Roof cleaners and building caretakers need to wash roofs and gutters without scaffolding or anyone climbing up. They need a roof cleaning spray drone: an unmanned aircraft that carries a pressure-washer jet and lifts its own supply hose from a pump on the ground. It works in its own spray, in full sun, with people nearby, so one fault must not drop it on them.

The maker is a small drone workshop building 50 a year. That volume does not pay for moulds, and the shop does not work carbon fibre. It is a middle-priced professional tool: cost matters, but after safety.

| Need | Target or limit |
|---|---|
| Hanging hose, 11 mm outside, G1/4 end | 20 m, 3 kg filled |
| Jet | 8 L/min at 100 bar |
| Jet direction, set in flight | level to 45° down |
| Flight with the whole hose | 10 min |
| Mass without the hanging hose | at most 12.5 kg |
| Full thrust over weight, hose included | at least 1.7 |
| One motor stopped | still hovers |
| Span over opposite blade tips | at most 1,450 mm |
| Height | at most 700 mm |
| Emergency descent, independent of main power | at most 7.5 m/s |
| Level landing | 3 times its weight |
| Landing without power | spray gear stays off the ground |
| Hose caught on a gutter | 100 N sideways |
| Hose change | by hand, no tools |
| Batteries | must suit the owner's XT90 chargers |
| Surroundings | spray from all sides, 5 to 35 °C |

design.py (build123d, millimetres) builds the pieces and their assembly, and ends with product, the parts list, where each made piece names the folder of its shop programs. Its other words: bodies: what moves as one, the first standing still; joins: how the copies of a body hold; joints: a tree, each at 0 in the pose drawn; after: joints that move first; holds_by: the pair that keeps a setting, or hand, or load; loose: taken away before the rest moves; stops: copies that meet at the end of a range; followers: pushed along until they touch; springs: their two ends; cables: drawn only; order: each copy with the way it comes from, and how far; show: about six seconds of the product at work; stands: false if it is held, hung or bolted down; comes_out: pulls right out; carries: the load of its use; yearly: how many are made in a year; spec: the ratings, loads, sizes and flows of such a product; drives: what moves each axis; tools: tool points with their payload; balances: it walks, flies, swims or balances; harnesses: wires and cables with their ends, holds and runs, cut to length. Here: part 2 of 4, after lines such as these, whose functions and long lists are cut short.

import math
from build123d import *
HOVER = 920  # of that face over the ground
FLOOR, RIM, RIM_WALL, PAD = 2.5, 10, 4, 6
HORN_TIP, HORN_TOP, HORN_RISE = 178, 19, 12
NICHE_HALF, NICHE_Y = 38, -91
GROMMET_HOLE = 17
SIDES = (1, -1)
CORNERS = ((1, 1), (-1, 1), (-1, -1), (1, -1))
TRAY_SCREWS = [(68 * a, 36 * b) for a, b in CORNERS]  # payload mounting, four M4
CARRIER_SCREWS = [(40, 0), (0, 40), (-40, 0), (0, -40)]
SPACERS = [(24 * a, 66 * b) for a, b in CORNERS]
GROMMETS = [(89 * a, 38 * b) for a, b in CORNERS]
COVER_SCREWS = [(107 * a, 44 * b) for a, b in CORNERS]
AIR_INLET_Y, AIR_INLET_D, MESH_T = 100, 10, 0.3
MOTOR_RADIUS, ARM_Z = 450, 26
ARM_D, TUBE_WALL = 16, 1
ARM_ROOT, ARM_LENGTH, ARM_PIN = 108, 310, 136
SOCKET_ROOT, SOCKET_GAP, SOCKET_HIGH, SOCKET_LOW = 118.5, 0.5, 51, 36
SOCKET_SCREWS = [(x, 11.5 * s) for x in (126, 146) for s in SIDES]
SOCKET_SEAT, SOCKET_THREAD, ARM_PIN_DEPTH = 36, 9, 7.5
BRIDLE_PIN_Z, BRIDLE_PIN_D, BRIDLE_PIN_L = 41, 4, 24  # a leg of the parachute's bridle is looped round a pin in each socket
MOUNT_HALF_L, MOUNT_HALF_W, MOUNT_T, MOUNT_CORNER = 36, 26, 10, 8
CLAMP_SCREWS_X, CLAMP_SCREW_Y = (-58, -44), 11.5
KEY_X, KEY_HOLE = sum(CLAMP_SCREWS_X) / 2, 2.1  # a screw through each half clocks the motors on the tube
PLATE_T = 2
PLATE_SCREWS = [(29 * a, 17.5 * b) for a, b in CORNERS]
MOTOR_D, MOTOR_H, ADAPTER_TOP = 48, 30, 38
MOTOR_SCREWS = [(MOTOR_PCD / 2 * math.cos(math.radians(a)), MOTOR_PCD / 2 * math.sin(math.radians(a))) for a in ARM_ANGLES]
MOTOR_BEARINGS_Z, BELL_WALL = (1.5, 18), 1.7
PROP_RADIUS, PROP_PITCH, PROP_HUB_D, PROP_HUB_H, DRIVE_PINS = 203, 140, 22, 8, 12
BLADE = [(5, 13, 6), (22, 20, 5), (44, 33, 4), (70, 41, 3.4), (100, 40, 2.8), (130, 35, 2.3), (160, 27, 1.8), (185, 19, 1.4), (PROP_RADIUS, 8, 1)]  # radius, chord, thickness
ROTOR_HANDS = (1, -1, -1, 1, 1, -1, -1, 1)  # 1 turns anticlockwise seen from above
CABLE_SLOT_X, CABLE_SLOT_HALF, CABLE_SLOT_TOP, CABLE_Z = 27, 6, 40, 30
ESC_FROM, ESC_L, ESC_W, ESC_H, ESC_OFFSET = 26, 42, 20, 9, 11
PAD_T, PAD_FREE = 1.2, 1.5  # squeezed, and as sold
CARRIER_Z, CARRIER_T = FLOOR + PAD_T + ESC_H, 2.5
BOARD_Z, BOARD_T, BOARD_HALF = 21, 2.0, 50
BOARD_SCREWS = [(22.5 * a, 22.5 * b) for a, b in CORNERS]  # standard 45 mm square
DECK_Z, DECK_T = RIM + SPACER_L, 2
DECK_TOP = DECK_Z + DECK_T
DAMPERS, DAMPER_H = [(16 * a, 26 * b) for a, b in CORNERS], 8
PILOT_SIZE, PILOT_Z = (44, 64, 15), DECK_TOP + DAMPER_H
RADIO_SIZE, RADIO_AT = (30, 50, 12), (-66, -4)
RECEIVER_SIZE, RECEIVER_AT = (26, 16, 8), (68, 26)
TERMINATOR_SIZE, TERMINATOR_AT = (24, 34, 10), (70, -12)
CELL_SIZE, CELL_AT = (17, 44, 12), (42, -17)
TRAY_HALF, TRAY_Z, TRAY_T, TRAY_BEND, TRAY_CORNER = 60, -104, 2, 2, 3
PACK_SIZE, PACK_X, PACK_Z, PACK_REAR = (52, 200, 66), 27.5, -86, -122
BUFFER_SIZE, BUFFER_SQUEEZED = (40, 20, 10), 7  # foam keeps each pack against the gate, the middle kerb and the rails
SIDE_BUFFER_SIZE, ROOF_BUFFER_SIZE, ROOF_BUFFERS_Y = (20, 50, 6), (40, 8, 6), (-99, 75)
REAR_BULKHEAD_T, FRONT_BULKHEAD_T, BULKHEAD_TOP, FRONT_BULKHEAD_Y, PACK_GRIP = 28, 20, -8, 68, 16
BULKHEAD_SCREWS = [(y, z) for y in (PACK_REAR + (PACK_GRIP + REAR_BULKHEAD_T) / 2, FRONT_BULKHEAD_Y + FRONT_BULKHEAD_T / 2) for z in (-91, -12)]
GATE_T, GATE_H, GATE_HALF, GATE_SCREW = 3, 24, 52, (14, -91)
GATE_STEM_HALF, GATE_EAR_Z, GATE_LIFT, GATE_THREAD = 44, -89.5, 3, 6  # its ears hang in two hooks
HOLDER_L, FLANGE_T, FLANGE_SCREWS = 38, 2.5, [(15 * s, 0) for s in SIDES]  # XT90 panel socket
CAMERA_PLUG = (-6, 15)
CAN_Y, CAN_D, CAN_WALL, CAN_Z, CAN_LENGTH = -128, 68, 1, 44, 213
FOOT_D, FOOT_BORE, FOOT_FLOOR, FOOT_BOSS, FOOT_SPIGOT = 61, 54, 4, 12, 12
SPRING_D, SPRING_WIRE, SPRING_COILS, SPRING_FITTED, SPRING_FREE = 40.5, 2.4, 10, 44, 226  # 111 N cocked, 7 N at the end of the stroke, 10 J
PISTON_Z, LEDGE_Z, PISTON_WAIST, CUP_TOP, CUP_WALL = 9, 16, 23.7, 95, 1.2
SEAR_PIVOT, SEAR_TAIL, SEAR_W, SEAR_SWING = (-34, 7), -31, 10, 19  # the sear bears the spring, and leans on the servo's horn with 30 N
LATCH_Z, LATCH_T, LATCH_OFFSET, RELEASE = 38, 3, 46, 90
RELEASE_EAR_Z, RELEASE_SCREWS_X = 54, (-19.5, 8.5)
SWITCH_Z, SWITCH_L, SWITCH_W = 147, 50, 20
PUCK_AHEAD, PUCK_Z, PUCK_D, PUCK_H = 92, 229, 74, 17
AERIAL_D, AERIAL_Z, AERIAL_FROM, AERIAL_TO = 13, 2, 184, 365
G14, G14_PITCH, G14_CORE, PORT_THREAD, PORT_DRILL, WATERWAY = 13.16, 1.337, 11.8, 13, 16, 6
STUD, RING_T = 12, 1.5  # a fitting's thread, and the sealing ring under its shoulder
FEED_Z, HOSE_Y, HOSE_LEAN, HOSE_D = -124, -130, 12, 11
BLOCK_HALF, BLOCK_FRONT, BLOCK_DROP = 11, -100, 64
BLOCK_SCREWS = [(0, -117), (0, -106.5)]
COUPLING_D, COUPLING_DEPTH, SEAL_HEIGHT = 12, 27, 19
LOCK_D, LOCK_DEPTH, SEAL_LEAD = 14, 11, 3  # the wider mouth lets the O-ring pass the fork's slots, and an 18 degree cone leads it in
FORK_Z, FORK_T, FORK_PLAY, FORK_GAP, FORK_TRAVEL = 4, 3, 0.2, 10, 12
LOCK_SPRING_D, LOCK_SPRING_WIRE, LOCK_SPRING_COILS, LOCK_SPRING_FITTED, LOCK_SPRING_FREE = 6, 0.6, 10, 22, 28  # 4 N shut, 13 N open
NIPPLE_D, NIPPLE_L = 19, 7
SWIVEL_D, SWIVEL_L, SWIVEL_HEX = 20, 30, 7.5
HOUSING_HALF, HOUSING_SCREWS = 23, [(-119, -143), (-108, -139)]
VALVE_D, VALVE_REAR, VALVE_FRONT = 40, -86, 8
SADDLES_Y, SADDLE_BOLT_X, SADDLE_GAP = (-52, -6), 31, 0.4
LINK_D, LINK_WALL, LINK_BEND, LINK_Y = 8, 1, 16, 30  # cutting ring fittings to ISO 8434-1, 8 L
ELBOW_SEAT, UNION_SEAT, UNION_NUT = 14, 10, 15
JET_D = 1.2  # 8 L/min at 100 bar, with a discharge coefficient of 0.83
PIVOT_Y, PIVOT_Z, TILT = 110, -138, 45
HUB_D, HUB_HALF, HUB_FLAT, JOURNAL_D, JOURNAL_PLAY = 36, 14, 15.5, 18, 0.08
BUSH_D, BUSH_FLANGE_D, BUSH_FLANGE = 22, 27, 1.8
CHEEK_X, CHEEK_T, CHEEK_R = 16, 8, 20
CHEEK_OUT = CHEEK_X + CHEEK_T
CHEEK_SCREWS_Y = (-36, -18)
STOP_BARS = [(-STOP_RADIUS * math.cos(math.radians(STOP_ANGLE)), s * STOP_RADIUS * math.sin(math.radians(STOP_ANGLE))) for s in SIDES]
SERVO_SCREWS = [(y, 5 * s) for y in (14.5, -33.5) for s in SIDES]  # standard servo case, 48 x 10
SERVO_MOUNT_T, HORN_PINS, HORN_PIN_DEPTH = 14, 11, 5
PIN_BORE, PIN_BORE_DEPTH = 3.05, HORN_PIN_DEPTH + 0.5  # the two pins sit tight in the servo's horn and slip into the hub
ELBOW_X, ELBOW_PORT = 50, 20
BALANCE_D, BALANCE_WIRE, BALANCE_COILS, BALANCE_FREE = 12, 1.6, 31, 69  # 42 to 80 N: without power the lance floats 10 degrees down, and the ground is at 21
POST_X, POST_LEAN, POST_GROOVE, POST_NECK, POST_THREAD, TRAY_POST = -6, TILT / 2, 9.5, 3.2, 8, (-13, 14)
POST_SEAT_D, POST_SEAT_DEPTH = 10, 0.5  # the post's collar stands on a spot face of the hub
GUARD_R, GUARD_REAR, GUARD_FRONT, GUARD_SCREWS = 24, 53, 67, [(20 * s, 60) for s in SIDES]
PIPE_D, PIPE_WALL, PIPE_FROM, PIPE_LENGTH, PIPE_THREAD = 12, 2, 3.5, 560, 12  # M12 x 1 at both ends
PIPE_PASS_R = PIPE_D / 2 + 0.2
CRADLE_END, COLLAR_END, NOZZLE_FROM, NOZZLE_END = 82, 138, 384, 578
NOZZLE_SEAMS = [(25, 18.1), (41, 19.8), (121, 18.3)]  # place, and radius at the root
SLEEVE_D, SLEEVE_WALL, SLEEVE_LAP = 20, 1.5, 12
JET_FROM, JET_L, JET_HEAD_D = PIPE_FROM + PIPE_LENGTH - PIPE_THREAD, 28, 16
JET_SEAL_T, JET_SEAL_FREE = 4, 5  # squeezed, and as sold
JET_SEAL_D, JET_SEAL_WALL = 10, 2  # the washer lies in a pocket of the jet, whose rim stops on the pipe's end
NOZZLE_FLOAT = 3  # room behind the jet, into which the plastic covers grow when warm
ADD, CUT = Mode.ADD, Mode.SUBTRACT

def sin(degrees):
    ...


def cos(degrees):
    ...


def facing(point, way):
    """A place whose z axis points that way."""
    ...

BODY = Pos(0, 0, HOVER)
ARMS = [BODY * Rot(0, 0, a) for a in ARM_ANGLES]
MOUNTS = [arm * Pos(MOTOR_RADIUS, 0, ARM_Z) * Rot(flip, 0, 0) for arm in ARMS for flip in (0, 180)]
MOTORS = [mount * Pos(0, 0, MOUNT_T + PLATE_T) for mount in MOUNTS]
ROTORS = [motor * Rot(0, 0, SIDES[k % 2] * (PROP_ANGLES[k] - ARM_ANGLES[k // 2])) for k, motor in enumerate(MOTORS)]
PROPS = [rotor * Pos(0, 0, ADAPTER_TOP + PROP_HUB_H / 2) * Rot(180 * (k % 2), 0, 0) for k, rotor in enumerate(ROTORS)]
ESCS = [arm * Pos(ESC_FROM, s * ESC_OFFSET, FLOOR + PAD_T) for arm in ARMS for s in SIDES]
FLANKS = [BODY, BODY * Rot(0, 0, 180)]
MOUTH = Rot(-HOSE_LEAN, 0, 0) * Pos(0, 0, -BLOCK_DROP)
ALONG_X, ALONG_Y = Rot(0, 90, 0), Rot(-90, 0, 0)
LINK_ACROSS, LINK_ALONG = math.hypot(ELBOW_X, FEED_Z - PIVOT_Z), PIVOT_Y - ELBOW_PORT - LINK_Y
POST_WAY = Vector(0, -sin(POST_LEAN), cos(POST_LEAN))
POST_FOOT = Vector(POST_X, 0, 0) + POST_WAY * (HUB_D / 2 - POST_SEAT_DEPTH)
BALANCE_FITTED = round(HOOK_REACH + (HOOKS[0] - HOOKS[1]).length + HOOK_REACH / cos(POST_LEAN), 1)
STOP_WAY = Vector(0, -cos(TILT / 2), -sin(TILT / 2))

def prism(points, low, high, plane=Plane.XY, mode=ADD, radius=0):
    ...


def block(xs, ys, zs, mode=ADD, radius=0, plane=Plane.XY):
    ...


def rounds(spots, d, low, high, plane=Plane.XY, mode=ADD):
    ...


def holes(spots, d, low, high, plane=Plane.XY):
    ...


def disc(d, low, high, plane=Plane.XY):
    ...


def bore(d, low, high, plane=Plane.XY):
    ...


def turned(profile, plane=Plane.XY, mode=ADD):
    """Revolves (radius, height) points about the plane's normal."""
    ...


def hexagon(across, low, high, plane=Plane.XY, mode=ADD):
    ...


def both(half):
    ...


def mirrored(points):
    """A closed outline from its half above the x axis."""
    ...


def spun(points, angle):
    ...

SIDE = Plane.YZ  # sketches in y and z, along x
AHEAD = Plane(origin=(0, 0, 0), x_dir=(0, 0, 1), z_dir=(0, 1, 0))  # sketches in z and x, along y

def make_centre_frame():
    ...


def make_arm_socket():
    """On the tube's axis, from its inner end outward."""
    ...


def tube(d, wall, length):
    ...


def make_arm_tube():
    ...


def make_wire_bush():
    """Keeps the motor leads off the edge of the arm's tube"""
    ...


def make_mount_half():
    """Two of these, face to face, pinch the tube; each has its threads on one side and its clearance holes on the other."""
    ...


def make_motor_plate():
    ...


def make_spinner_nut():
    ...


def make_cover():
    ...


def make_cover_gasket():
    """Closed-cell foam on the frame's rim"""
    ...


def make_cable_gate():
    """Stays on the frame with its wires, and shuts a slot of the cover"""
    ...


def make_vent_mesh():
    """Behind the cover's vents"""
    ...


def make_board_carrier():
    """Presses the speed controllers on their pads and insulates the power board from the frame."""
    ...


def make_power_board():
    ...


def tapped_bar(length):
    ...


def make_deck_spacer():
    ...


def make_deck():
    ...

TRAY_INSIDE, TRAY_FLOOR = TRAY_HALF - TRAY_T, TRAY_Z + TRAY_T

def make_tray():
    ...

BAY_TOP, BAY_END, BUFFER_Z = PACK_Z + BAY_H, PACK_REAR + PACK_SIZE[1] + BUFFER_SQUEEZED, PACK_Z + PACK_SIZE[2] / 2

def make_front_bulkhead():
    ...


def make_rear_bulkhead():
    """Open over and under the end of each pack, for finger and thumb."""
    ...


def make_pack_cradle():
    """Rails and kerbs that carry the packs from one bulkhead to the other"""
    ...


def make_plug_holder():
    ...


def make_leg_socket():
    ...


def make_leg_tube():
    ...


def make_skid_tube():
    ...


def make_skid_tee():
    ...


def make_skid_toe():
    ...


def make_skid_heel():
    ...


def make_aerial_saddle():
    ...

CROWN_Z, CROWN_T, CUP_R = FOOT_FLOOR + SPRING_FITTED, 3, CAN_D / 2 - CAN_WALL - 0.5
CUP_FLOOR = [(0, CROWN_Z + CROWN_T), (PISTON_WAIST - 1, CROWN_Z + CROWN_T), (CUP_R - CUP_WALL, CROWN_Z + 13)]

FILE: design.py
def make_ejector_piston():
    """Its cup keeps it square in the canister."""
    skirt, inside = FOOT_BORE / 2 - 0.4, SPRING_D / 2 + 0.7
    with BuildPart() as piston:
        turned([(inside + 0.8, PISTON_Z), (skirt - 1, PISTON_Z), (skirt, PISTON_Z + 1.5), (skirt, LEDGE_Z), (PISTON_WAIST, LEDGE_Z), (PISTON_WAIST, CROWN_Z + 2), (CUP_R, CROWN_Z + 12),
                (CUP_R, CUP_TOP), (CUP_R - CUP_WALL, CUP_TOP), *reversed(CUP_FLOOR), (0, CROWN_Z), (inside, CROWN_Z), (inside, PISTON_Z + 1.5)])
        bore(3, CROWN_Z, CROWN_Z + CROWN_T)
    return piston.part


def make_ejector_spring():
    return tube(SPRING_D, SPRING_WIRE, SPRING_FITTED)


CAP_RING_R, CAP_RING_Z, CAP_CORD = 30.3, -5, 4  # a sponge ring, squeezed by a third, keeps the spray out and holds the cap by some 15 N


def make_canister_cap():
    r, lip, inside = CAN_D / 2, CAN_D / 2 - CAN_WALL - 0.5, CAN_D / 2 - 2
    low, high = (CAP_RING_Z + z for z in both(0.6 * CAP_CORD))
    groove = [(lip, low), (CAP_RING_R, low), (CAP_RING_R, high), (lip, high)]
    with BuildPart() as cap:
        with BuildSketch(Plane.XZ):
            with BuildLine():
                Polyline((inside, 2), (28.7, 1), (28.7, -10), (lip - 0.7, -10), (lip, -9), *groove, (lip, 0), (r, 0), (r, 2))
                RadiusArc((r, 2), (0, r + 2), -r)
                Line((0, r + 2), (0, inside + 2))
                RadiusArc((0, inside + 2), (inside, 2), inside)
            make_face()
        revolve(axis=Axis.Z)
    return cap.part


PUCK_SCREWS = [(12 * s, -6) for s in SIDES]


def make_puck_bracket():
    """A dish under the satellite puck, with a saddle that is bonded to the canister."""
    with BuildPart() as bracket:
        turned([(0, -3), (33, -3), (35, 0), (0, 0)])
        with BuildSketch(Plane.XY.offset(-17)):
            with Locations((0, -38)):
                SlotCenterToCenter(66, 42, rotation=90)
        extrude(amount=17)
        with BuildSketch(Plane.XY.offset(-17)):
            with Locations((0, -20)):
                SlotCenterToCenter(30, 38, rotation=90)
        extrude(amount=14, mode=CUT)
        holes([(0, -PUCK_AHEAD)], CAN_D + 0.1, -25, 1)
        holes(PUCK_SCREWS, 3.4, -3, 0)
    return bracket.part


# Spray line, from the corner of its waterway

FEED_TOP, FEED_FRONT = TRAY_Z - FEED_Z, BLOCK_FRONT - HOSE_Y
HOUSING_HOLES = [(y - HOSE_Y, z - FEED_Z) for y, z in HOUSING_SCREWS]
BLOCK_OUTLINE = [(0, FEED_TOP), *spun([(-BLOCK_HALF, 6), (-BLOCK_HALF, -BLOCK_DROP), (BLOCK_HALF + 4, -BLOCK_DROP), (BLOCK_HALF + 4, -26)], -HOSE_LEAN), (FEED_FRONT, -18), (FEED_FRONT, FEED_TOP)]
LOCK_FACE, LOCK_PLATE, LOCK_SCREW_HEIGHT, FORK_BRIDGE = BLOCK_HALF + 4, 3, 13.5, 9
FORK_SLOT = (FORK_Z, FORK_Z + FORK_T + FORK_PLAY)


def make_inlet_block():
    mouth, face = Plane(MOUTH), Plane(MOUTH * AHEAD.location)
    with BuildPart() as elbow:
        prism(BLOCK_OUTLINE, -BLOCK_HALF, BLOCK_HALF, SIDE)
        fillet(elbow.edges().filter_by(Axis.X).sort_by_distance((0, *BLOCK_OUTLINE[4]))[0], 8)
        turned([(0, 0), (LOCK_D / 2 + 0.5, 0), (LOCK_D / 2, 0.5), (LOCK_D / 2, LOCK_DEPTH), (COUPLING_D / 2, LOCK_DEPTH + SEAL_LEAD), (COUPLING_D / 2, COUPLING_DEPTH),
                (0, COUPLING_DEPTH + 0.3 * COUPLING_D)], mouth, CUT)
        bore(WATERWAY, 0, BLOCK_DROP + 4, mouth)
        bore(G14, FEED_FRONT - PORT_THREAD, FEED_FRONT, AHEAD)
        bore(G14_CORE, FEED_FRONT - PORT_DRILL, FEED_FRONT, AHEAD)
        bore(WATERWAY, 0, FEED_FRONT, AHEAD)
        spots = [(x, y - HOSE_Y) for x, y in BLOCK_SCREWS]
        holes(spots, 5, FEED_TOP - 8, FEED_TOP)
        holes(spots, 4.2, FEED_TOP - 10, FEED_TOP)
        holes(HOUSING_HOLES, 3, -BLOCK_HALF, BLOCK_HALF, SIDE)
        for s in SIDES:
            block((s * FORK_GAP / 2 - s * FORK_PLAY / 2, s * BLOCK_HALF), both(LOCK_FACE + 1), FORK_SLOT, CUT, plane=mouth)
        holes([(LOCK_SCREW_HEIGHT, 0)], 3, LOCK_FACE - 5.5, LOCK_FACE, face)
        holes([(LOCK_SCREW_HEIGHT, 0)], 2.5, LOCK_FACE - 6.5, LOCK_FACE, face)
    return elbow.part


HOUSING_REAR, LID_Z, LID_T = -26, -16.5, 1.5
LID_SCREWS = [(LID_Z + 5.5 * a, 18.5 * b) for a, b in CORNERS]


def make_inlet_housing():
    """A shell, open at the top and the front, that is pushed over the inlet block from behind."""
    outline = [(32, FEED_TOP), (HOUSING_REAR, FEED_TOP), (HOUSING_REAR, -28), (-45, -60), (-44, -63), (20, -58), (32, -36)]
    inside = [(33, FEED_TOP), (-24, FEED_TOP), (-24, -28.5), (-42.5, -60.5), (19, -56), (30, -36), (33, -36)]
    with BuildPart() as housing:
        prism(outline, -HOUSING_HALF, HOUSING_HALF, SIDE, radius=1)
        prism(inside, 2 - HOUSING_HALF, HOUSING_HALF - 2, SIDE, CUT)
        rounds(LID_SCREWS, 6, HOUSING_REAR, HOUSING_REAR + 6.5, AHEAD)
        holes(LID_SCREWS, 1.7, HOUSING_REAR, HOUSING_REAR + 6.5, AHEAD)
        block((LID_Z - 7, LID_Z + 7), both(14), (HOUSING_REAR - 1, HOUSING_REAR + 3), CUT, 2, AHEAD)
        for x in both(8):
            prism([(y + dy, z) for (y, z), dy in zip((outline[2], outline[3], outline[3], outline[2]), (0.7, 0.7, -1, -1))], x - 0.5, x + 0.5, SIDE, CUT)
        for z in both(11.5):
            block(both(HOUSING_HALF), (HOUSING_REAR - 3, HOUSING_REAR + 1), (LID_Z + z - 2, LID_Z + z + 2))
        block(both(BLOCK_HALF + 0.4), (-25.5, 33), (-66, -35), CUT)
        for s in SIDES:
            rounds(HOUSING_HOLES, 10, s * BLOCK_HALF, s * (HOUSING_HALF - 1), SIDE)
            holes(HOUSING_HOLES, 6.6, s * (BLOCK_HALF + 3), s * HOUSING_HALF, SIDE)
        holes(HOUSING_HOLES, 3.4, -HOUSING_HALF, HOUSING_HALF, SIDE)
    return housing.part


def make_housing_lid():
    with BuildPart() as lid:
        block((LID_Z - 9.1, LID_Z + 9.1), both(HOUSING_HALF - 0.5), (HOUSING_REAR - LID_T, HOUSING_REAR), ADD, 2, AHEAD)
        holes(LID_SCREWS, 2.5, HOUSING_REAR - LID_T, HOUSING_REAR, AHEAD)
    return lid.part


def make_swivel_lock():
    """The grip of the fork; drawn forward, it frees the hose with its swivel."""
    plate = LOCK_FACE + LOCK_PLATE
    stop = plate + LOCK_SPRING_FITTED - FORK_TRAVEL
    with BuildPart() as lock:
        prism([(LOCK_FACE, -11), (46, -5), (54, 24), (50, 25), (42, 2), (LOCK_FACE + 12, -2), (LOCK_FACE + 12, 9.2), (plate, 9.2), (plate, 18.5), (LOCK_FACE, 18.5)], -BLOCK_HALF, BLOCK_HALF, SIDE)
        block(both(BLOCK_HALF), (LOCK_FACE, LOCK_FACE + FORK_BRIDGE), FORK_SLOT, CUT)
        rounds([(LOCK_SCREW_HEIGHT, 0)], 9.5, plate, stop, AHEAD)
        for d, start in ((4.5, LOCK_FACE), (LOCK_SPRING_D + 0.5, plate), (9, stop)):
            holes([(LOCK_SCREW_HEIGHT, 0)], d, start, 60, AHEAD)
    return lock.part


def make_lock_fork():
    """Its two prongs bear the nipple's 1130 N on 24 mm2."""
    right = [(FORK_GAP / 2, LOCK_FACE + 0.8), (FORK_GAP / 2, -6), (BLOCK_HALF, -6), (BLOCK_HALF, LOCK_FACE + FORK_BRIDGE)]
    with BuildPart() as fork:
        prism(right + [(-x, y) for x, y in reversed(right)], 0, FORK_T, radius=0.6)
    return fork.part


def make_lock_spring():
    return tube(LOCK_SPRING_D, LOCK_SPRING_WIRE, LOCK_SPRING_FITTED)


SPIGOT_R, NECK_R, SEAL_ROOT_R, LOCK_ROOT_R = COUPLING_D / 2 - 0.03, LOCK_D / 2 - 0.15, 4.8, 4.85
NIPPLE_GROOVES = [(LOCK_ROOT_R, FORK_Z - FORK_PLAY, FORK_Z + FORK_T), (SEAL_ROOT_R, SEAL_HEIGHT - 1, SEAL_HEIGHT + 1)]
NIPPLE_TAIL, NIPPLE_RELIEF, NIPPLE_FLATS = STUD, (5.6, 3), 17


def make_hose_nipple():
    end, top, r = -NIPPLE_L - NIPPLE_TAIL, COUPLING_DEPTH - 1, NIPPLE_D / 2
    with BuildPart() as nipple:
        turned([(0, end), (G14 / 2 - 1, end), (G14 / 2, end + 1), (G14 / 2, -NIPPLE_L), (r, -NIPPLE_L), (r, -FORK_PLAY), (NECK_R, -FORK_PLAY), (NECK_R, LOCK_DEPTH - 0.5),
                (SPIGOT_R, LOCK_DEPTH - 0.5), (SPIGOT_R, top - 1.5), (SPIGOT_R - 0.7, top), (0, top)])
        for root, a, b in NIPPLE_GROOVES + [(NIPPLE_RELIEF[0], -NIPPLE_L - NIPPLE_RELIEF[1], -NIPPLE_L)]:
            turned([(root, a), (7, a), (7, b), (root, b)], mode=CUT)
        bore(WATERWAY, end, top)
        for s in SIDES:
            block((s * NIPPLE_FLATS / 2, s * r), both(r), (-NIPPLE_L, 0), CUT)
    return nipple.part


def make_valve_saddle():
    """Stops short of the tray, so that its bolts draw the valve tight against it."""
    with BuildPart() as saddle:
        turned([(0, -13), (23, -13), (25, -10), (25, 10), (23, 13), (0, 13)], AHEAD)
        block(both(24.5), both(13), (0, FEED_TOP))
        block(both(SADDLE_BOLT_X + 6), both(13), (FEED_TOP - 6, FEED_TOP), radius=5)
        block(both(40), both(14), (FEED_TOP - SADDLE_GAP, 30), CUT)
        bore(VALVE_D, -13, 13, AHEAD)
        block(both(VALVE_D / 2), both(13), (0, FEED_TOP), CUT)
        holes([(s * SADDLE_BOLT_X, 0) for s in SIDES], 4.5, 0, FEED_TOP)
    return saddle.part


def make_link_pipe():
    """From the elbow on the valve to the lance's swivel"""
    with BuildPart() as pipe:
        with BuildLine() as path:
            FilletPolyline((ELBOW_SEAT, 0), (LINK_ACROSS, 0), (LINK_ACROSS, LINK_ALONG - UNION_SEAT), radius=LINK_BEND)
        with BuildSketch(SIDE.offset(ELBOW_SEAT)):
            Circle(LINK_D / 2)
            Circle(LINK_D / 2 - LINK_WALL, mode=CUT)
        sweep(path=path.line)
    return pipe.part


# Lance, from its pivot

CHEEK_TOP = TRAY_Z - PIVOT_Z


def make_cheek():
    with BuildPart() as cheek:
        with BuildSketch(SIDE) as side:
            with BuildLine():
                brow = (CHEEK_R * cos(55), CHEEK_R * sin(55))
                Polyline(brow, (-11, CHEEK_TOP), (-42, CHEEK_TOP), (-42, -8), (-22, -CHEEK_R), (0, -CHEEK_R))
                ThreePointArc((0, -CHEEK_R), (CHEEK_R, 0), brow)
            make_face()
        extrude(side.sketch, amount=CHEEK_T, dir=(1, 0, 0))
        bore(BUSH_D, 0, CHEEK_T, SIDE)
        holes(STOP_BARS, 3.4, 0, CHEEK_T, SIDE)
        holes(SERVO_SCREWS, 3, 0, CHEEK_T, SIDE)
        holes([(CHEEK_T / 2, y) for y in CHEEK_SCREWS_Y], 4, CHEEK_TOP - 10, CHEEK_TOP)
        holes([(CHEEK_T / 2, y) for y in CHEEK_SCREWS_Y], 3.3, CHEEK_TOP - 12, CHEEK_TOP)
    return cheek.part


BUSH_PRESS = 0.08
BUSH_BORE = JOURNAL_D + BUSH_PRESS  # closes by as much when pressed in


def make_bush():
    r = (BUSH_D + BUSH_PRESS) / 2
    with BuildPart() as bush:
        turned([(0, -BUSH_FLANGE), (BUSH_FLANGE_D / 2, -BUSH_FLANGE), (BUSH_FLANGE_D / 2, 0), (r, 0), (r, CHEEK_T - 1.5), (r - 0.4, CHEEK_T - 0.5), (0, CHEEK_T - 0.5)])
        bore(BUSH_BORE, -BUSH_FLANGE, CHEEK_T)
    return bush.part


def make_stop_bar():
    return tapped_bar(2 * CHEEK_X)


def make_servo_mount():
    with BuildPart() as mount:
        block((-38, 19), both(12.5), (-CHEEK_OUT - SERVO_MOUNT_T, -CHEEK_OUT), ADD, 4, SIDE)
        block((-29.8, 10.8), both(10.3), (-CHEEK_OUT - SERVO_MOUNT_T, -CHEEK_OUT), CUT, 2, SIDE)
        holes(SERVO_SCREWS, 3.4, -CHEEK_OUT - SERVO_MOUNT_T, -CHEEK_OUT, SIDE)
        block((STOP_BARS[0][0] - 4, STOP_BARS[0][0] + 4), both(13), (-CHEEK_OUT - 2.5, -CHEEK_OUT), CUT, plane=SIDE)
    return mount.part


def make_head_guard():
    """The half-round shell behind the tilt head; the balance spring passes its notch."""
    r, low = GUARD_R, PIVOT_Z + 2 - GUARD_R
    with BuildPart() as guard:
        block((low, TRAY_Z + r), both(r), (GUARD_REAR, GUARD_FRONT), ADD, r - 0.5, AHEAD)
        rounds([(0, GUARD_SCREWS[0][1])], 11, low - 8, low + 1.5)
        block((low + 1.5, TRAY_Z + r), both(r - 1.5), (GUARD_REAR + 1.5, GUARD_FRONT), CUT, r - 2, AHEAD)
        block(both(r), (GUARD_REAR, GUARD_FRONT), (TRAY_Z, TRAY_Z + r), CUT)
        block((TRAY_Z - 17, TRAY_Z + 8), (-17.5, -2), (GUARD_REAR, GUARD_FRONT), CUT, 7, AHEAD)
        rounds(GUARD_SCREWS, 7, TRAY_Z - 10, TRAY_Z)
        holes(GUARD_SCREWS, 2.3, TRAY_Z - 10, TRAY_Z)
        holes([(0, GUARD_SCREWS[0][1])], 6, low - 8, low + 3)  # drain
    return guard.part


def make_balance_spring():
    """Open at each end, where a post stands in its hook."""
    eye = BALANCE_D - 2 * BALANCE_WIRE
    with BuildPart() as spring:
        add(tube(BALANCE_D, BALANCE_WIRE, BALANCE_FITTED))
        for z in (0, BALANCE_FITTED):
            block(both(POST_NECK), both(BALANCE_D), (z - eye, z + eye), CUT)
    return spring.part


HORN_HOLES = [(0, s * HORN_PINS / 2) for s in SIDES]


def make_lance_hub():
    r = (JOURNAL_D - JOURNAL_PLAY) / 2
    with BuildPart() as hub:
        turned(mirrored([(HUB_D / 2, HUB_HALF), (r, HUB_HALF), (r, CHEEK_OUT - 0.5), (r - 0.5, CHEEK_OUT), (0, CHEEK_OUT)]), SIDE)
        block(both(HUB_HALF), (HUB_FLAT, HUB_D), both(HUB_D), CUT)
        bore(G14, CHEEK_OUT - PORT_THREAD, CHEEK_OUT, SIDE)
        bore(G14_CORE, CHEEK_OUT - PORT_DRILL, CHEEK_OUT, SIDE)
        bore(WATERWAY, -3, CHEEK_OUT, SIDE)
        bore(PIPE_D, PIPE_FROM - 1.5, HUB_FLAT, AHEAD)
        bore(PIPE_D - 1, 0, HUB_FLAT, AHEAD)
        holes(HORN_HOLES, PIN_BORE, -CHEEK_OUT, PIN_BORE_DEPTH - CHEEK_OUT, SIDE)
        bore(4, HUB_D / 2 - 7.5, HUB_D, Plane(origin=(0, 0, 0), z_dir=STOP_WAY))
        bore(3.3, HUB_D / 2 - 9.5, HUB_D, Plane(origin=(0, 0, 0), z_dir=STOP_WAY))
        bore(POST_SEAT_D, 0, 1, Plane(origin=POST_FOOT, z_dir=POST_WAY))
        bore(4, -POST_THREAD - 1.5, 1, Plane(origin=POST_FOOT, z_dir=POST_WAY))
        bore(3.3, -POST_THREAD - 3, 1, Plane(origin=POST_FOOT, z_dir=POST_WAY))
    return hub.part


def make_lance_pipe():
    return tube(PIPE_D, PIPE_WALL, PIPE_LENGTH)


def make_lance_cradle():
    with BuildPart() as cradle:
        turned([(PIPE_PASS_R, HUB_FLAT), (11, HUB_FLAT), (14.5, 22), (19, 27), (20, 32), (20, 44), (18.5, 46), (18.5, CRADLE_END - 3), (17, CRADLE_END),
                (14.1, CRADLE_END), (14.1, 38), (PIPE_PASS_R, 32)], AHEAD)
    return cradle.part


def make_lance_collar():
    seat = COLLAR_END - SLEEVE_LAP
    with BuildPart() as collar:
        turned([(12, CRADLE_END - 8), (13.4, CRADLE_END - 8), (14, CRADLE_END - 7), (14, CRADLE_END), (16, CRADLE_END), (18.5, CRADLE_END + 4), (18.5, CRADLE_END + 26), (16.5, CRADLE_END + 38),
                (12, COLLAR_END), (SLEEVE_D / 2 + 0.1, COLLAR_END), (SLEEVE_D / 2 + 0.1, seat), (PIPE_PASS_R, seat), (PIPE_PASS_R, seat - 8), (12, seat - 14)], AHEAD)
        holes([p for a in range(0, 360, 45) for p in spun([(20.3, 0)], a)], 6, CRADLE_END, COLLAR_END, AHEAD)
    return collar.part


SLEEVE_LENGTH = NOZZLE_FROM - COLLAR_END + 2 * SLEEVE_LAP


def make_lance_sleeve():
    return tube(SLEEVE_D, SLEEVE_WALL, SLEEVE_LENGTH)


def make_nozzle_body():
    length, seat = NOZZLE_END - NOZZLE_FROM, JET_FROM - NOZZLE_FLOAT - NOZZLE_FROM
    with BuildPart() as nozzle:
        with BuildSketch():
            with BuildLine():
                Spline((12, 0), (17, 16), (20.5, 42), (21, 70), (19.5, 110), (16.5, 160), (13.5, length - 3))
                Polyline((13.5, length - 3), (12, length), (JET_HEAD_D / 2 + 0.3, length), (JET_HEAD_D / 2 + 0.3, seat), (PIPE_PASS_R, seat), (PIPE_PASS_R, seat - 6), (14, 158), (17, 110), (18.5, 70), (18, 42),
                         (14, 22), (7, SLEEVE_LAP + 4), (7, SLEEVE_LAP), (SLEEVE_D / 2 + 0.1, SLEEVE_LAP), (SLEEVE_D / 2 + 0.1, 0), (12, 0))
            make_face()
        revolve(axis=Axis.Y)
        for y, root in NOZZLE_SEAMS:
            turned([(root, y - 0.7), (23, y - 0.7), (23, y + 0.7), (root, y + 0.7)], AHEAD, CUT)
        prism([(70, 19.5), (73, 24), (93, 24), (95, 26.5), (123, 25), (127, 17.2)], -4, 4, SIDE)
        prism([(78, -19.5), (82, -24), (94, -24), (100, -18.8)], -2, 2, SIDE)
        for angle in range(30, 360, 60):
            prism([(128, 17), (130, 19.6), (176, 16.4), (178, 14)], -1.2, 1.2, Plane(Rot(0, angle, 0) * SIDE.location))
    return nozzle.part


JET_FLATS, JET_NOSE_D, JET_NOSE_L = 8, 10, 6  # a socket spanner reaches the hexagon inside the nozzle body
JET_FEED_D, JET_FEED_L = 4, JET_L - 5
JET_RELIEF_D, JET_RELIEF_W = PIPE_D + 0.3, 2  # the thread's relief before the stop
JET_THREAD = PIPE_THREAD - JET_RELIEF_W


def make_jet():
    with BuildPart() as jet:
        turned([(0, 0), (JET_HEAD_D / 2, 0), (JET_HEAD_D / 2, JET_L - JET_NOSE_L), (JET_NOSE_D / 2, JET_L - JET_NOSE_L), (JET_NOSE_D / 2, JET_L), (0, JET_L)])
        bore(PIPE_D, 0, JET_THREAD)
        bore(JET_RELIEF_D, JET_THREAD, PIPE_THREAD)
        bore(JET_SEAL_D, PIPE_THREAD, PIPE_THREAD + JET_SEAL_T)
        turned([(0, 0), (JET_FEED_D / 2, 0), (JET_FEED_D / 2, JET_FEED_L), (0, JET_FEED_L + 0.3 * JET_FEED_D)], mode=CUT)
        bore(JET_D, 0, JET_L)
        for angle in range(0, 360, 60):
            block((JET_FLATS / 2, JET_NOSE_D), both(JET_NOSE_D), (JET_L - JET_NOSE_L + 1, JET_L), CUT, plane=Plane(Rot(0, 0, angle)))
    return jet.part


# Bought units


def make_motor_base():
    with BuildPart() as base:
        turned([(0, 0), (20, 0), (MOTOR_D / 2 - 0.5, 3), (MOTOR_D / 2 - 0.5, 5.5), (8, 5.5), (8, 23), (0, 23)])
        bore(11, 0, 23)
        bore(13, 0, MOTOR_BEARINGS_Z[0] + 5)
        bore(13, MOTOR_BEARINGS_Z[1], 23)
        holes(MOTOR_SCREWS, 3, 0, 5.5)
        holes([p for a in (-120, -90, -60, -30, 0, 30, 60, 90, 120) for p in spun([(18.5, 0)], a)], 6, 0, 5.5)
    return base.part


def make_motor_stator():
    """Twelve wound teeth, 41 across and 14 high"""
    with BuildPart() as stator:
        disc(22, 8, 22)
        for angle in range(0, 360, 30):
            turn = Plane(Rot(0, 0, angle))
            prism(mirrored([(20.1, 4), (18.8, 4), (18.8, 1.6), (10, 1.6)]), 8, 22, turn)
            prism(mirrored([(18.4, 4.2), (12, 2.7)]), 6.3, 23.7, turn)
        bore(16, 8, 22)
    return stator.part


def make_motor_bearing():
    with BuildPart() as bearing:
        turned([(3.02, 0), (4.1, 0), (4.1, 0.3), (5.6, 0.3), (5.6, 0), (6.5, 0), (6.5, 5), (5.6, 5), (5.6, 4.7), (4.1, 4.7), (4.1, 5), (3.02, 5)])
    return bearing.part


def make_motor_bell():
    """The steel ring with its fourteen N42SH magnets"""
    with BuildPart() as bell:
        disc(MOTOR_D, 6.2, 25)
        bore(MOTOR_D - 2 * BELL_WALL, 6.2, 25)
        for k in range(14):
            block((21, 23), both(3.8), (8, 22), plane=Plane(Rot(0, 0, k * 360 / 14)))
    return bell.part


def make_motor_shaft():
    """Shaft, vented cap and propeller adapter."""
    r, stud = MOTOR_D / 2, ADAPTER_TOP + PROP_HUB_H + 7
    with BuildPart() as shaft:
        turned([(0, 0.4), (4, 0.4), (4, 1.45), (3, 1.45), (3, 23.05), (4, 23.05), (4, 27.5), (r - 4, 27.5), (r - BELL_WALL, 25), (r, 25), (r, 27.5), (r - 4, MOTOR_H), (13, MOTOR_H), (12, MOTOR_H + 3),
                (9, ADAPTER_TOP - 2), (9, ADAPTER_TOP), (3, ADAPTER_TOP), (3, stud), (0, stud)])
        holes([p for a in range(0, 360, 60) for p in spun([(16.6, 0)], a)], 6, 26, MOTOR_H)
        rounds([(0, s * DRIVE_PINS / 2) for s in SIDES], 3, ADAPTER_TOP, ADAPTER_TOP + 3)
    return shaft.part


def propeller(hand):
    """Two blades of constant pitch, which flatten toward the hub."""
    sections = []
    for r, chord, thick in BLADE:
        twist = min(math.degrees(math.atan(PROP_PITCH / (2 * math.pi * r))), 1.3 * (r - BLADE[0][0]), 25)
        camber = 0.04 * chord * (r > 30)
        foil = [(chord / 2 * cos(a), thick / 2 * sin(a) * (1 + 0.3 * cos(a)) + camber * sin(a) ** 2) for a in range(0, 360, 30)]
        points = [Vector(r, hand * y, z) for y, z in spun(foil, twist)]
        sections.append(Face(Wire([Edge.make_spline(side, parameters=list(range(7))) for side in (points[:7], points[6:] + points[:1])])))
    with BuildPart() as blade:
        loft(sections)
    with BuildPart() as screw:
        disc(PROP_HUB_D, *both(PROP_HUB_H / 2))
        with PolarLocations(0, 2):
            add(blade.part)
        bore(6.1, *both(PROP_HUB_H))
        holes([(0, s * DRIVE_PINS / 2) for s in SIDES], 3.1, *both(PROP_HUB_H))
    return screw.part


def case(size, radius=2):
    with BuildPart() as unit:
        block(both(size[0] / 2), both(size[1] / 2), (0, size[2]), radius=radius)
    return unit.part


def make_flight_controller():
    with BuildPart() as unit:
        add(case(PILOT_SIZE, 3))
        chamfer(unit.edges().group_by(Axis.Z)[-1], 1.5)
        holes(DAMPERS, 3, 0, 6)
    return unit.part


def make_damper():
    with BuildPart() as damper:
        turned([(0, 0), (4, 0), (4, 1.5), (3.3, DAMPER_H / 2), (4, DAMPER_H - 1.5), (4, DAMPER_H), (1.5, DAMPER_H), (1.5, DAMPER_H + 5), (0, DAMPER_H + 5)])
        bore(3, 0, 5)
    return damper.part

def make_grommet():
    r = GROMMET_HOLE / 2
    with BuildPart() as grommet:
        turned([(r - 1.2, -1.5), (r + 2, -1.5), (r + 2, 0), (r, 0), (r, FLOOR), (r + 2, FLOOR), (r + 2, FLOOR + 1.5), (r - 1.2, FLOOR + 1.5)])
    return grommet.part


def make_pack():
    with BuildPart() as pack:
        block(both(PACK_SIZE[0] / 2), (0, PACK_SIZE[1]), (0, PACK_SIZE[2]))
        fillet(pack.edges(), 3)
    return pack.part


def make_pack_socket():
    with BuildPart() as socket:
        block(both(5), (0, 20), both(10.5))
        block(both(18.5), both(6.5), (0, FLANGE_T), ADD, 3, AHEAD)
        holes(FLANGE_SCREWS, 3.2, 0, FLANGE_T, AHEAD)
        block(both(4), (0, 10), both(9.5), CUT)
    return socket.part


def make_pack_plug():
    with BuildPart() as plug:
        block(both(11), both(5.3), (-20, 0), ADD, 2, AHEAD)
        block(both(4.01), (0, 10), both(9.5))  # the sprung contacts grip the socket
    return plug.part


def make_camera():
    with BuildPart() as camera:
        block((-16, 20), (-15, 15.2), (3, 36), ADD, 2, AHEAD)
        turned([(0, 36), (9, 36), (9, 45), (7.5, 45), (6.5, 43.5), (0, 44.5)], AHEAD)
        holes([(22, 10 * s) for s in SIDES], 3, 9, 16, SIDE)
        holes([CAMERA_PLUG], 8, -16, -9)
    return camera.part


def make_camera_plug():
    with BuildPart() as plug:
        turned([(0, 7), (4, 7), (4, 0), (6, 0), (6, -26), (3.5, -36), (0, -36)])
    return plug.part


def make_height_sensor():
    with BuildPart() as sensor:
        block(both(10.5), both(17.5), (-13, 0), radius=3)
        rounds([(0, 7 * s) for s in SIDES], 12, -20, -13)
        holes([(0, 7 * s) for s in SIDES], 9, -20, -18.5)
        holes([(0, 13 * s) for s in SIDES], 3, -6, 0)
    return sensor.part


def make_puck():
    with BuildPart() as puck:
        disc(PUCK_D, 0, PUCK_H)
        fillet(puck.edges().group_by(Axis.Z)[-1], 9)
        holes(PUCK_SCREWS, 3, 0, 6)
    return puck.part


def make_puck_lamp():
    with BuildPart() as lens:
        with BuildSketch(Plane(Rot(0, 0, 158) * Plane.XZ.location)):
            Polygon((PUCK_D / 2, 2), (PUCK_D / 2 + 1, 3), (PUCK_D / 2 + 1, 7), (PUCK_D / 2, 8), align=None)
        revolve(axis=Axis.Z, revolution_arc=24)
    return lens.part


SWITCH_LEAD = (0, -CAN_D / 2 - 2, SWITCH_Z - SWITCH_L / 2 - 12)


def make_parachute_switch():
    face = -CAN_D / 2 - 4
    with BuildPart() as switch:
        block((SWITCH_Z - SWITCH_L / 2, SWITCH_Z + SWITCH_L / 2), both(SWITCH_W / 2), (face, face + 8), ADD, SWITCH_W / 2 - 0.5, AHEAD)
        block(both(3), (face, face + 8), (SWITCH_LEAD[2], SWITCH_Z))
        rounds([(SWITCH_Z + z, 0) for z in (0, 14)], 10, face - 1, face, AHEAD)
        bore(CAN_D, CAN_Z, CAN_Z + CAN_LENGTH)
    return switch.part


def make_aerial():
    r, length = AERIAL_D / 2, AERIAL_TO - AERIAL_FROM
    with BuildPart() as aerial:
        turned([(0, -16), (2.5, -16), (4, -6), (4, -2), (r, 4), (r, length - 3), (r - 2.5, length), (0, length)], SIDE)
        turned([(r - 0.5, 30), (r, 30), (r, 31), (r - 0.5, 31)], SIDE, CUT)
    return aerial.part


def make_aerial_tie():
    drop = ARM_Z - AERIAL_Z
    lean = math.degrees(math.asin((ARM_D - AERIAL_D) / 2 / drop))
    with BuildPart() as tie:
        for grow, mode in ((1.2, ADD), (0, CUT)):
            a, b = ARM_D / 2 + grow, AERIAL_D / 2 + grow
            (y0, z0), (y1, z1) = (a * cos(lean), -a * sin(lean)), (b * cos(lean), -drop - b * sin(lean))
            with BuildSketch(SIDE):
                with BuildLine():
                    ThreePointArc((y0, z0), (0, a), (-y0, z0))
                    Line((-y0, z0), (-y1, z1))
                    ThreePointArc((-y1, z1), (0, -drop - b), (y1, z1))
                    Line((y1, z1), (y0, z0))
                make_face()
            extrude(amount=2.2, both=True, mode=mode)
        block(both(3), both(3), (ARM_D / 2 + 0.5, ARM_D / 2 + 5))
    return tie.part


def make_release_servo():
    middle = sum(RELEASE_SCREWS_X) / 2
    with BuildPart() as servo:
        block((middle - 11.5, middle + 11.5), both(6), (RELEASE_EAR_Z - 5, RELEASE_EAR_Z + 24), radius=1)
        block((middle - 16.5, middle + 16.5), both(6), (RELEASE_EAR_Z, RELEASE_EAR_Z + 2), radius=1)
        disc(11, LATCH_Z + LATCH_T + 3, RELEASE_EAR_Z - 5)
        bore(5, LATCH_Z, RELEASE_EAR_Z)
        holes([(x, 0) for x in RELEASE_SCREWS_X], 2.4, RELEASE_EAR_Z, RELEASE_EAR_Z + 2)
    return servo.part


def make_release_horn():
    """Its tip is round about its shaft, so the sear's push doesn't turn it."""
    with BuildPart() as horn:
        disc(2 * (LATCH_OFFSET + SEAR_TAIL), LATCH_Z, LATCH_Z + LATCH_T)
        block(both(3.5), (-3.5, LATCH_OFFSET), (LATCH_Z, LATCH_Z + LATCH_T), Mode.INTERSECT, 3.4)
        disc(4.9, LATCH_Z, RELEASE_EAR_Z - 0.1)
    return horn.part


def make_release_tie():
    """The red tie round the release servo, with its tail."""
    middle, z = sum(RELEASE_SCREWS_X) / 2, RELEASE_EAR_Z + 5
    with BuildPart() as tie:
        block((middle - 12.5, middle + 12.5), both(7), (z, z + 3), radius=2)
        block((middle - 11.5, middle + 11.5), both(6), (z, z + 3), CUT, 1)
        block((0, 5), (-11, -6.5), (z - 0.7, z + 3.7))
        prism([(3, -10), (26, -28), (26.6, -27.2), (3.6, -9.2)], z, z + 3)
    return tie.part


def make_canopy():
    """In its bag it fills cup, canister and cap: 720 cm3."""
    r, neck, rim = CUP_R - CUP_WALL, 28.4, CAN_Z + CAN_LENGTH
    with BuildPart() as canopy:
        with BuildSketch(Plane.XZ):
            with BuildLine():
                Polyline((0, rim + 33.5), *CUP_FLOOR, (r, CUP_TOP + 0.5), (CUP_R, CUP_TOP + 2), (CUP_R, rim - 12), (neck, rim - 10.5), (neck, rim + 15.5))
                RadiusArc((neck, rim + 15.5), (0, rim + 33.5), -31.5)
            make_face()
        revolve(axis=Axis.Z)
    return canopy.part


def make_spring_post():
    groove = [(r, POST_GROOVE + z) for r, z in ((2.5, -3), (POST_NECK / 2, -2), (POST_NECK / 2, 1.7), (3, 2.7), (3, 3.5), (0, 3.5))]
    with BuildPart() as post:
        turned([(0, -POST_THREAD), (2, -POST_THREAD), (2, 0), (2.5, 0), *groove])
        hexagon(7, 0, 2.5)
    return post.part


def make_lock_screw():
    length = LOCK_PLATE + LOCK_SPRING_FITTED
    with BuildPart() as part:
        turned([(0, -4), (1.5, -4), (1.5, 0), (2, 0), (2, length), (4, length), (4, length + 2.5), (0, length + 2.5)])
        hexagon(2.5, length + 0.7, length + 2.5, mode=CUT)
    return part.part


def make_tilt_servo():
    ear = -CHEEK_OUT - SERVO_MOUNT_T
    with BuildPart() as servo:
        block((-29.5, 10.5), both(10), (ear - 28, ear + 9), ADD, 2, SIDE)
        block((-37, 18), both(9.5), (ear - 2.5, ear), ADD, 2, SIDE)
        holes(SERVO_SCREWS, 3.6, ear - 2.5, ear, SIDE)
        bore(6, ear, ear + 9, SIDE)
    return servo.part


def make_tilt_horn():
    with BuildPart() as horn:
        disc(17.5, -CHEEK_OUT - 3, -CHEEK_OUT, SIDE)
        disc(5.9, -CHEEK_OUT - SERVO_MOUNT_T + 0.1, -CHEEK_OUT - 3, SIDE)
        holes(HORN_HOLES, 3, -CHEEK_OUT - 3, -CHEEK_OUT, SIDE)
    return horn.part


def make_valve():
    length = VALVE_FRONT - VALVE_REAR
    with BuildPart() as valve:
        turned([(0, 0), (13, 0), (13, 12), (VALVE_D / 2, 16), (VALVE_D / 2, length - 1), (VALVE_D / 2 - 1, length), (0, length)], AHEAD)
        bore(WATERWAY, 0, length, AHEAD)
        bore(G14, 0, PORT_THREAD + 1, AHEAD)
        bore(G14, length - PORT_THREAD - 1, length, AHEAD)
    return valve.part


ENGAGED = STUD - RING_T


def make_sealing_ring():
    return tube(17, 1.75, RING_T)


def make_double_nipple():
    length = VALVE_REAR - BLOCK_FRONT
    with BuildPart() as nipple:
        disc(G14, -ENGAGED, length + ENGAGED)
        hexagon(17, RING_T, length - RING_T)
        bore(WATERWAY, -ENGAGED, length + ENGAGED)
    return nipple.part


def make_swivel_stem():
    with BuildPart() as stem:
        disc(G14, CHEEK_OUT - ENGAGED, CHEEK_OUT + RING_T, SIDE)
        hexagon(17, CHEEK_OUT + RING_T, CHEEK_OUT + 6.5, SIDE)
        disc(9.9, CHEEK_OUT + 6.5, ELBOW_X - 4, SIDE)
        bore(WATERWAY, 0, ELBOW_X, SIDE)
    return stem.part


def make_swivel_body():
    port = Plane(Pos(ELBOW_X, 0, 0) * AHEAD.location)
    with BuildPart() as elbow:
        turned([(0, CHEEK_OUT + 6.6), (11, CHEEK_OUT + 6.6), (11, ELBOW_X + 8), (9, ELBOW_X + 10), (0, ELBOW_X + 10)], SIDE)
        disc(18, -ELBOW_PORT, 0, port)
        bore(10, CHEEK_OUT, ELBOW_X + 4, SIDE)
        bore(WATERWAY, -ELBOW_PORT, 0, port)
        bore(G14, -ELBOW_PORT, PORT_THREAD - ELBOW_PORT, port)
    return elbow.part


def union_nut(seat, plane):
    """The nut and cutting ring round a pipe that ends at that seat."""
    disc(13, seat - 4, seat + 4, plane)
    hexagon(17, seat + 3, seat + UNION_NUT, plane)
    bore(LINK_D, seat, seat + UNION_NUT, plane)


def make_link_elbow():
    port = VALVE_FRONT - LINK_Y
    with BuildPart() as elbow:
        disc(G14, port - ENGAGED, -6, AHEAD)
        hexagon(17, port + RING_T, port + 7, AHEAD)
        block((-7, ELBOW_SEAT - 4), both(7), both(7), radius=3)
        union_nut(ELBOW_SEAT, SIDE)
        bore(WATERWAY, port - ENGAGED, 2, AHEAD)
        bore(WATERWAY - 0.2, 0, ELBOW_SEAT, SIDE)
    return elbow.part


def make_link_union():
    with BuildPart() as union:
        disc(G14, -ENGAGED, RING_T)
        hexagon(19, RING_T, 7)
        union_nut(UNION_SEAT, Plane.XY)
        bore(WATERWAY, -ENGAGED, UNION_SEAT)
    return union.part


def make_hose_swivel():
    with BuildPart() as body:
        turned([(0, -SWIVEL_L), (SWIVEL_D / 2 - 1, -SWIVEL_L), (SWIVEL_D / 2, 1 - SWIVEL_L), (SWIVEL_D / 2, 0), (0, 0)])
        for s in SIDES:
            block((s * 8.5, s * SWIVEL_D), both(SWIVEL_D), (-10, -2), CUT)
        bore(G14, -PORT_THREAD, 0)
        bore(10, -SWIVEL_L, -PORT_THREAD - 2)
        bore(WATERWAY, -SWIVEL_L, 0)
    return body.part


SPINDLE_SEAT = -SWIVEL_L - SWIVEL_HEX


def make_hose_spindle():
    with BuildPart() as spindle:
        disc(G14, SPINDLE_SEAT - STUD, SPINDLE_SEAT)
        hexagon(17, SPINDLE_SEAT, -SWIVEL_L - 0.1)
        disc(9.9, -SWIVEL_L - 0.1, -PORT_THREAD - 2.1)
        bore(WATERWAY, SPINDLE_SEAT - STUD, 0)
    return spindle.part


def make_hose_end():
    with BuildPart() as end:
        hexagon(22, -17, 0)
        turned([(0, -17), (7, -17), (7, -20), (8.3, -21), (8.3, -62), (7, -64), (0, -64)])
        bore(G14, -NIPPLE_TAIL - 1, 0)
        bore(WATERWAY, -64, 0)
        bore(HOSE_D, -64, -24)
    return end.part


HOSE_FROM = NIPPLE_L + SWIVEL_L + SWIVEL_HEX + 2 * RING_T + 24
HOSE_LENGTH = (HOVER + FEED_Z - HOSE_D / 2 * sin(HOSE_LEAN)) / cos(HOSE_LEAN) - BLOCK_DROP - HOSE_FROM

# Standard parts: head diameter and height
HEADS = {"ISO4762": {2: (3.8, 2), 3: (5.5, 3), 4: (7, 4)}, "ISO7380": {3: (5.7, 1.65), 4: (7.6, 2.2), 5: (9.5, 2.75)}, "TAPPING": {2.2: (4.2, 1.8), 2.9: (5.5, 2.4)}}


def screw(kind, d, length):
    across, high = HEADS[kind][d]
    r = across / 2
    crown = {"ISO4762": [(r, 0.9 * high), (0.9 * r, high)], "ISO7380": [(r, 0.15 * high), (0.85 * r, 0.55 * high), (0.5 * r, high)], "TAPPING": [(r, 0.55 * high), (0.65 * r, high)]}[kind]
    tip = [(0.1 * d, -length), (d / 2, 0.8 * d - length)] if kind == "TAPPING" else [(0.38 * d, -length), (d / 2, 0.12 * d - length)]
    with BuildPart() as part:
        turned([(0, -length), *tip, (d / 2, 0), (r, 0), *crown, (0, high)])
        hexagon(0.8 * d if kind == "ISO4762" else 0.62 * d, 0.4 * high, high, mode=CUT)
    return part.part


def lock_nut(d):
    across, high = {3: (5.5, 4), 4: (7, 5)}[d]
    with BuildPart() as nut:
        hexagon(across, 0, 0.8 * d)
        disc(0.9 * across, 0.8 * d, high)
        bore(d, 0, high)
    return nut.part


def insert(d, length):
    with BuildPart() as bush:
        disc(d + 1, -length, 0)
        bore(d, -length, 0)
    return bush.part


def dowel(d, length):
    with BuildPart() as pin:
        disc(d, 0, length)
        chamfer(pin.edges().filter_by(GeomType.CIRCLE), 0.3)
    return pin.part


THUMB_WAIST = GATE_T + GATE_THREAD


def make_thumb_screw():
    tip = -THUMB_WAIST - GATE_THREAD
    with BuildPart() as knob:
        turned([(0, tip), (2, tip), (2, -THUMB_WAIST), (1.5, -THUMB_WAIST), (1.5, 0), (4, 0), (4, 6), (8, 6), (8, 9.5), (0, 9.5)])
    return knob.part


if __name__ == "__main__":
    arm_socket, arm_tube, mount_half, motor_plate, spinner = make_arm_socket(), make_arm_tube(), make_mount_half(), make_motor_plate(), make_spinner_nut()
    base, stator, bearing, bell, shaft = make_motor_base(), make_motor_stator(), make_motor_bearing(), make_motor_bell(), make_motor_shaft()
    right_prop, left_prop, wire_bush, sealing_ring = propeller(1), propeller(-1), make_wire_bush(), make_sealing_ring()
    grommet, spacer, damper, esc, pad = make_grommet(), make_deck_spacer(), make_damper(), case((ESC_L, ESC_W, ESC_H)), case((ESC_L, 2 * ESC_OFFSET + ESC_W, PAD_FREE))
    pack, holder, pack_socket, pack_plug = make_pack(), make_plug_holder(), make_pack_socket(), make_pack_plug()
    leg_socket, leg_tube, tee, skid, toe, heel = make_leg_socket(), make_leg_tube(), make_skid_tee(), make_skid_tube(), make_skid_toe(), make_skid_heel()
    saddle, cheek, bush, stop_bar, aerial_tie = make_valve_saddle(), make_cheek(), make_bush(), make_stop_bar(), make_aerial_tie()
    aerial, aerial_saddle, cable_gate, post = make_aerial(), make_aerial_saddle(), make_cable_gate(), make_spring_post()
    buffer, side_buffer, roof_buffer = case(BUFFER_SIZE), case(SIDE_BUFFER_SIZE), case(ROOF_BUFFER_SIZE)
    cap = {size: screw("ISO4762", *size) for size in ((2, 3), (3, 8), (3, 22), (3, 25), (3, 30), (4, 6), (4, 14), (4, 20))}
    button = {size: screw("ISO7380", *size) for size in ((3, 6), (3, 8), (3, 10), (3, 14), (3, 16), (4, 8), (4, 10), (4, 12), (5, 14))}
    tapping = {size: screw("TAPPING", *size) for size in ((2.2, 6.5), (2.9, 9.5))}
    nut3, nut4, insert3, insert4, short_pin, bridle_pin = lock_nut(3), lock_nut(4), insert(3, 6), insert(4, 8), dowel(3, 8), dowel(BRIDLE_PIN_D, BRIDLE_PIN_L)
    OVER = Rot(180, 0, 0)

    assembly = Compound(children=[
        BODY * make_centre_frame(),  # Centre frame-1
        *[BODY * Pos(x, y, 0) * grommet for x, y in GROMMETS],  # Grommet
        BODY * Pos(0, AIR_INLET_Y, FLOOR) * case((86, 16, MESH_T)),  # Inlet mesh-1
        *[arm * Pos(ARM_PIN, 0, HORN_TOP - ARM_PIN_DEPTH) * short_pin for arm in ARMS],  # Arm pin
        *[arm * Pos(ARM_ROOT, 0, ARM_Z) * ALONG_X * arm_tube for arm in ARMS],  # Arm tube
        *[arm * facing((x, 0, ARM_Z), (s, 0, 0)) * wire_bush for arm in ARMS for x, s in zip((ARM_ROOT, ARM_ROOT + ARM_LENGTH), SIDES)],  # Wire bush
        *[arm * Pos(SOCKET_ROOT, 0, ARM_Z) * arm_socket for arm in ARMS],  # Arm socket
        *[arm * Pos(ARM_PIN, -BRIDLE_PIN_L / 2, BRIDLE_PIN_Z) * ALONG_Y * bridle_pin for arm in ARMS],  # Bridle pin
        *[arm * Pos(x, y, SOCKET_SEAT) * cap[3, 25] for arm in ARMS for x, y in SOCKET_SCREWS],  # Socket screw
        *[mount * mount_half for mount in MOUNTS[:4]],  # Front mount half
        *[mount * mount_half for mount in MOUNTS[4:]],  # Rear mount half
        *[mount * Pos(x, CLAMP_SCREW_Y, MOUNT_T) * button[3, 16] for mount in MOUNTS for x in CLAMP_SCREWS_X],  # Clamp screw
        *[mount * Pos(KEY_X, 0, MOUNT_T) * cap[2, 3] for mount in MOUNTS],  # Key screw
        *[mount * Pos(0, 0, MOUNT_T) * motor_plate for mount in MOUNTS],  # Motor plate
        *[motor * Pos(x, y, 0) * cap[3, 8] for motor in MOTORS for x, y in PLATE_SCREWS],  # Plate screw
        *[motor * Pos(x, y, -PLATE_T) * OVER * button[3, 6] for motor in MOTORS for x, y in MOTOR_SCREWS],  # Motor screw
        *[motor * base for motor in MOTORS],  # Motor base
        *[motor * stator for motor in MOTORS],  # Motor stator
        *[motor * Pos(0, 0, z) * bearing for motor in MOTORS for z in MOTOR_BEARINGS_Z],  # Motor bearing
        *[rotor * bell for rotor in ROTORS],  # Motor bell
        *[rotor * shaft for rotor in ROTORS],  # Motor shaft
        *[place * right_prop for place, hand in zip(PROPS, ROTOR_HANDS) if hand > 0],  # Propeller CCW
        *[place * left_prop for place, hand in zip(PROPS, ROTOR_HANDS) if hand < 0],  # Propeller CW
        *[rotor * Pos(0, 0, ADAPTER_TOP + PROP_HUB_H) * spinner for rotor in ROTORS],  # Spinner nut

        BODY * make_cover(),  # Cover-1
        BODY * make_vent_mesh(),  # Vent mesh-1
        BODY * Pos(0, 0, RIM) * make_cover_gasket(),  # Cover gasket-1
        *[BODY * Pos(s * CABLE_SLOT_X, NICHE_Y, 0) * cable_gate for s in SIDES],  # Cable gate
        *[BODY * Pos(x, y, FLOOR) * OVER * insert3 for x, y in COVER_SCREWS],  # Cover insert
        *[BODY * Pos(x, y, 0) * OVER * button[3, 8] for x, y in COVER_SCREWS],  # Cover screw
        *[arm * Pos(ESC_FROM + ESC_L / 2, 0, FLOOR) * pad for arm in ARMS],  # Thermal pad
        *[place * Pos(ESC_L / 2, 0, 0) * esc for place in ESCS],  # Speed controller
        BODY * Pos(0, 0, CARRIER_Z) * make_board_carrier(),  # Board carrier-1
        *[BODY * Pos(x, y, CARRIER_Z + CARRIER_T) * button[3, 10] for x, y in CARRIER_SCREWS],  # Carrier screw
        BODY * Pos(0, 0, BOARD_Z) * make_power_board(),  # Power board-1
        *[BODY * Pos(x, y, BOARD_Z + BOARD_T) * tapping[2.9, 9.5] for x, y in BOARD_SCREWS],  # Board screw
        *[BODY * Pos(x, y, RIM) * spacer for x, y in SPACERS],  # Deck spacer
        *[BODY * Pos(x, y, 0) * OVER * button[3, 16] for x, y in SPACERS],  # Spacer screw
        BODY * Pos(0, 0, DECK_Z) * make_deck(),  # Deck-1
        *[BODY * Pos(x, y, DECK_TOP) * button[3, 8] for x, y in SPACERS],  # Deck screw
        *[BODY * Pos(x, y, DECK_TOP) * damper for x, y in DAMPERS],  # Damper
        *[BODY * Pos(x, y, DECK_Z) * OVER * button[3, 6] for x, y in DAMPERS],  # Damper screw
        BODY * Pos(0, 0, PILOT_Z) * make_flight_controller(),  # Flight controller-1
        BODY * Pos(*RADIO_AT, DECK_TOP) * case(RADIO_SIZE),  # Video radio-1
        BODY * Pos(*RECEIVER_AT, DECK_TOP) * case(RECEIVER_SIZE),  # Control receiver-1
        BODY * Pos(*TERMINATOR_AT, DECK_TOP) * case(TERMINATOR_SIZE),  # Termination receiver-1
        BODY * Pos(*CELL_AT, DECK_TOP) * case(CELL_SIZE),  # Termination battery-1

        BODY * make_tray(),  # Tray-1
        *[BODY * Pos(x, y, -TRAY_T) * OVER * button[4, 10] for x, y in TRAY_SCREWS],  # Tray screw
        BODY * Pos(0, FRONT_BULKHEAD_Y, 0) * make_front_bulkhead(),  # Front bulkhead-1
        BODY * Pos(0, PACK_REAR, 0) * make_rear_bulkhead(),  # Rear bulkhead-1
        *[BODY * facing((s * TRAY_HALF, y, z), (s, 0, 0)) * tapping[2.9, 9.5] for s in SIDES for y, z in BULKHEAD_SCREWS],  # Bulkhead screw
        BODY * make_pack_cradle(),  # Pack cradle-1
        *[BODY * Pos(s * PACK_X, BAY_END, BUFFER_Z) * Rot(90, 0, 0) * buffer for s in SIDES],  # Pack buffer
        *[flank * Pos(-TRAY_INSIDE, 0, BUFFER_Z) * ALONG_X * side_buffer for flank in FLANKS],  # Side buffer
        *[BODY * Pos(s * PACK_X, y, BAY_TOP) * OVER * roof_buffer for y in ROOF_BUFFERS_Y for s in SIDES],  # Roof buffer
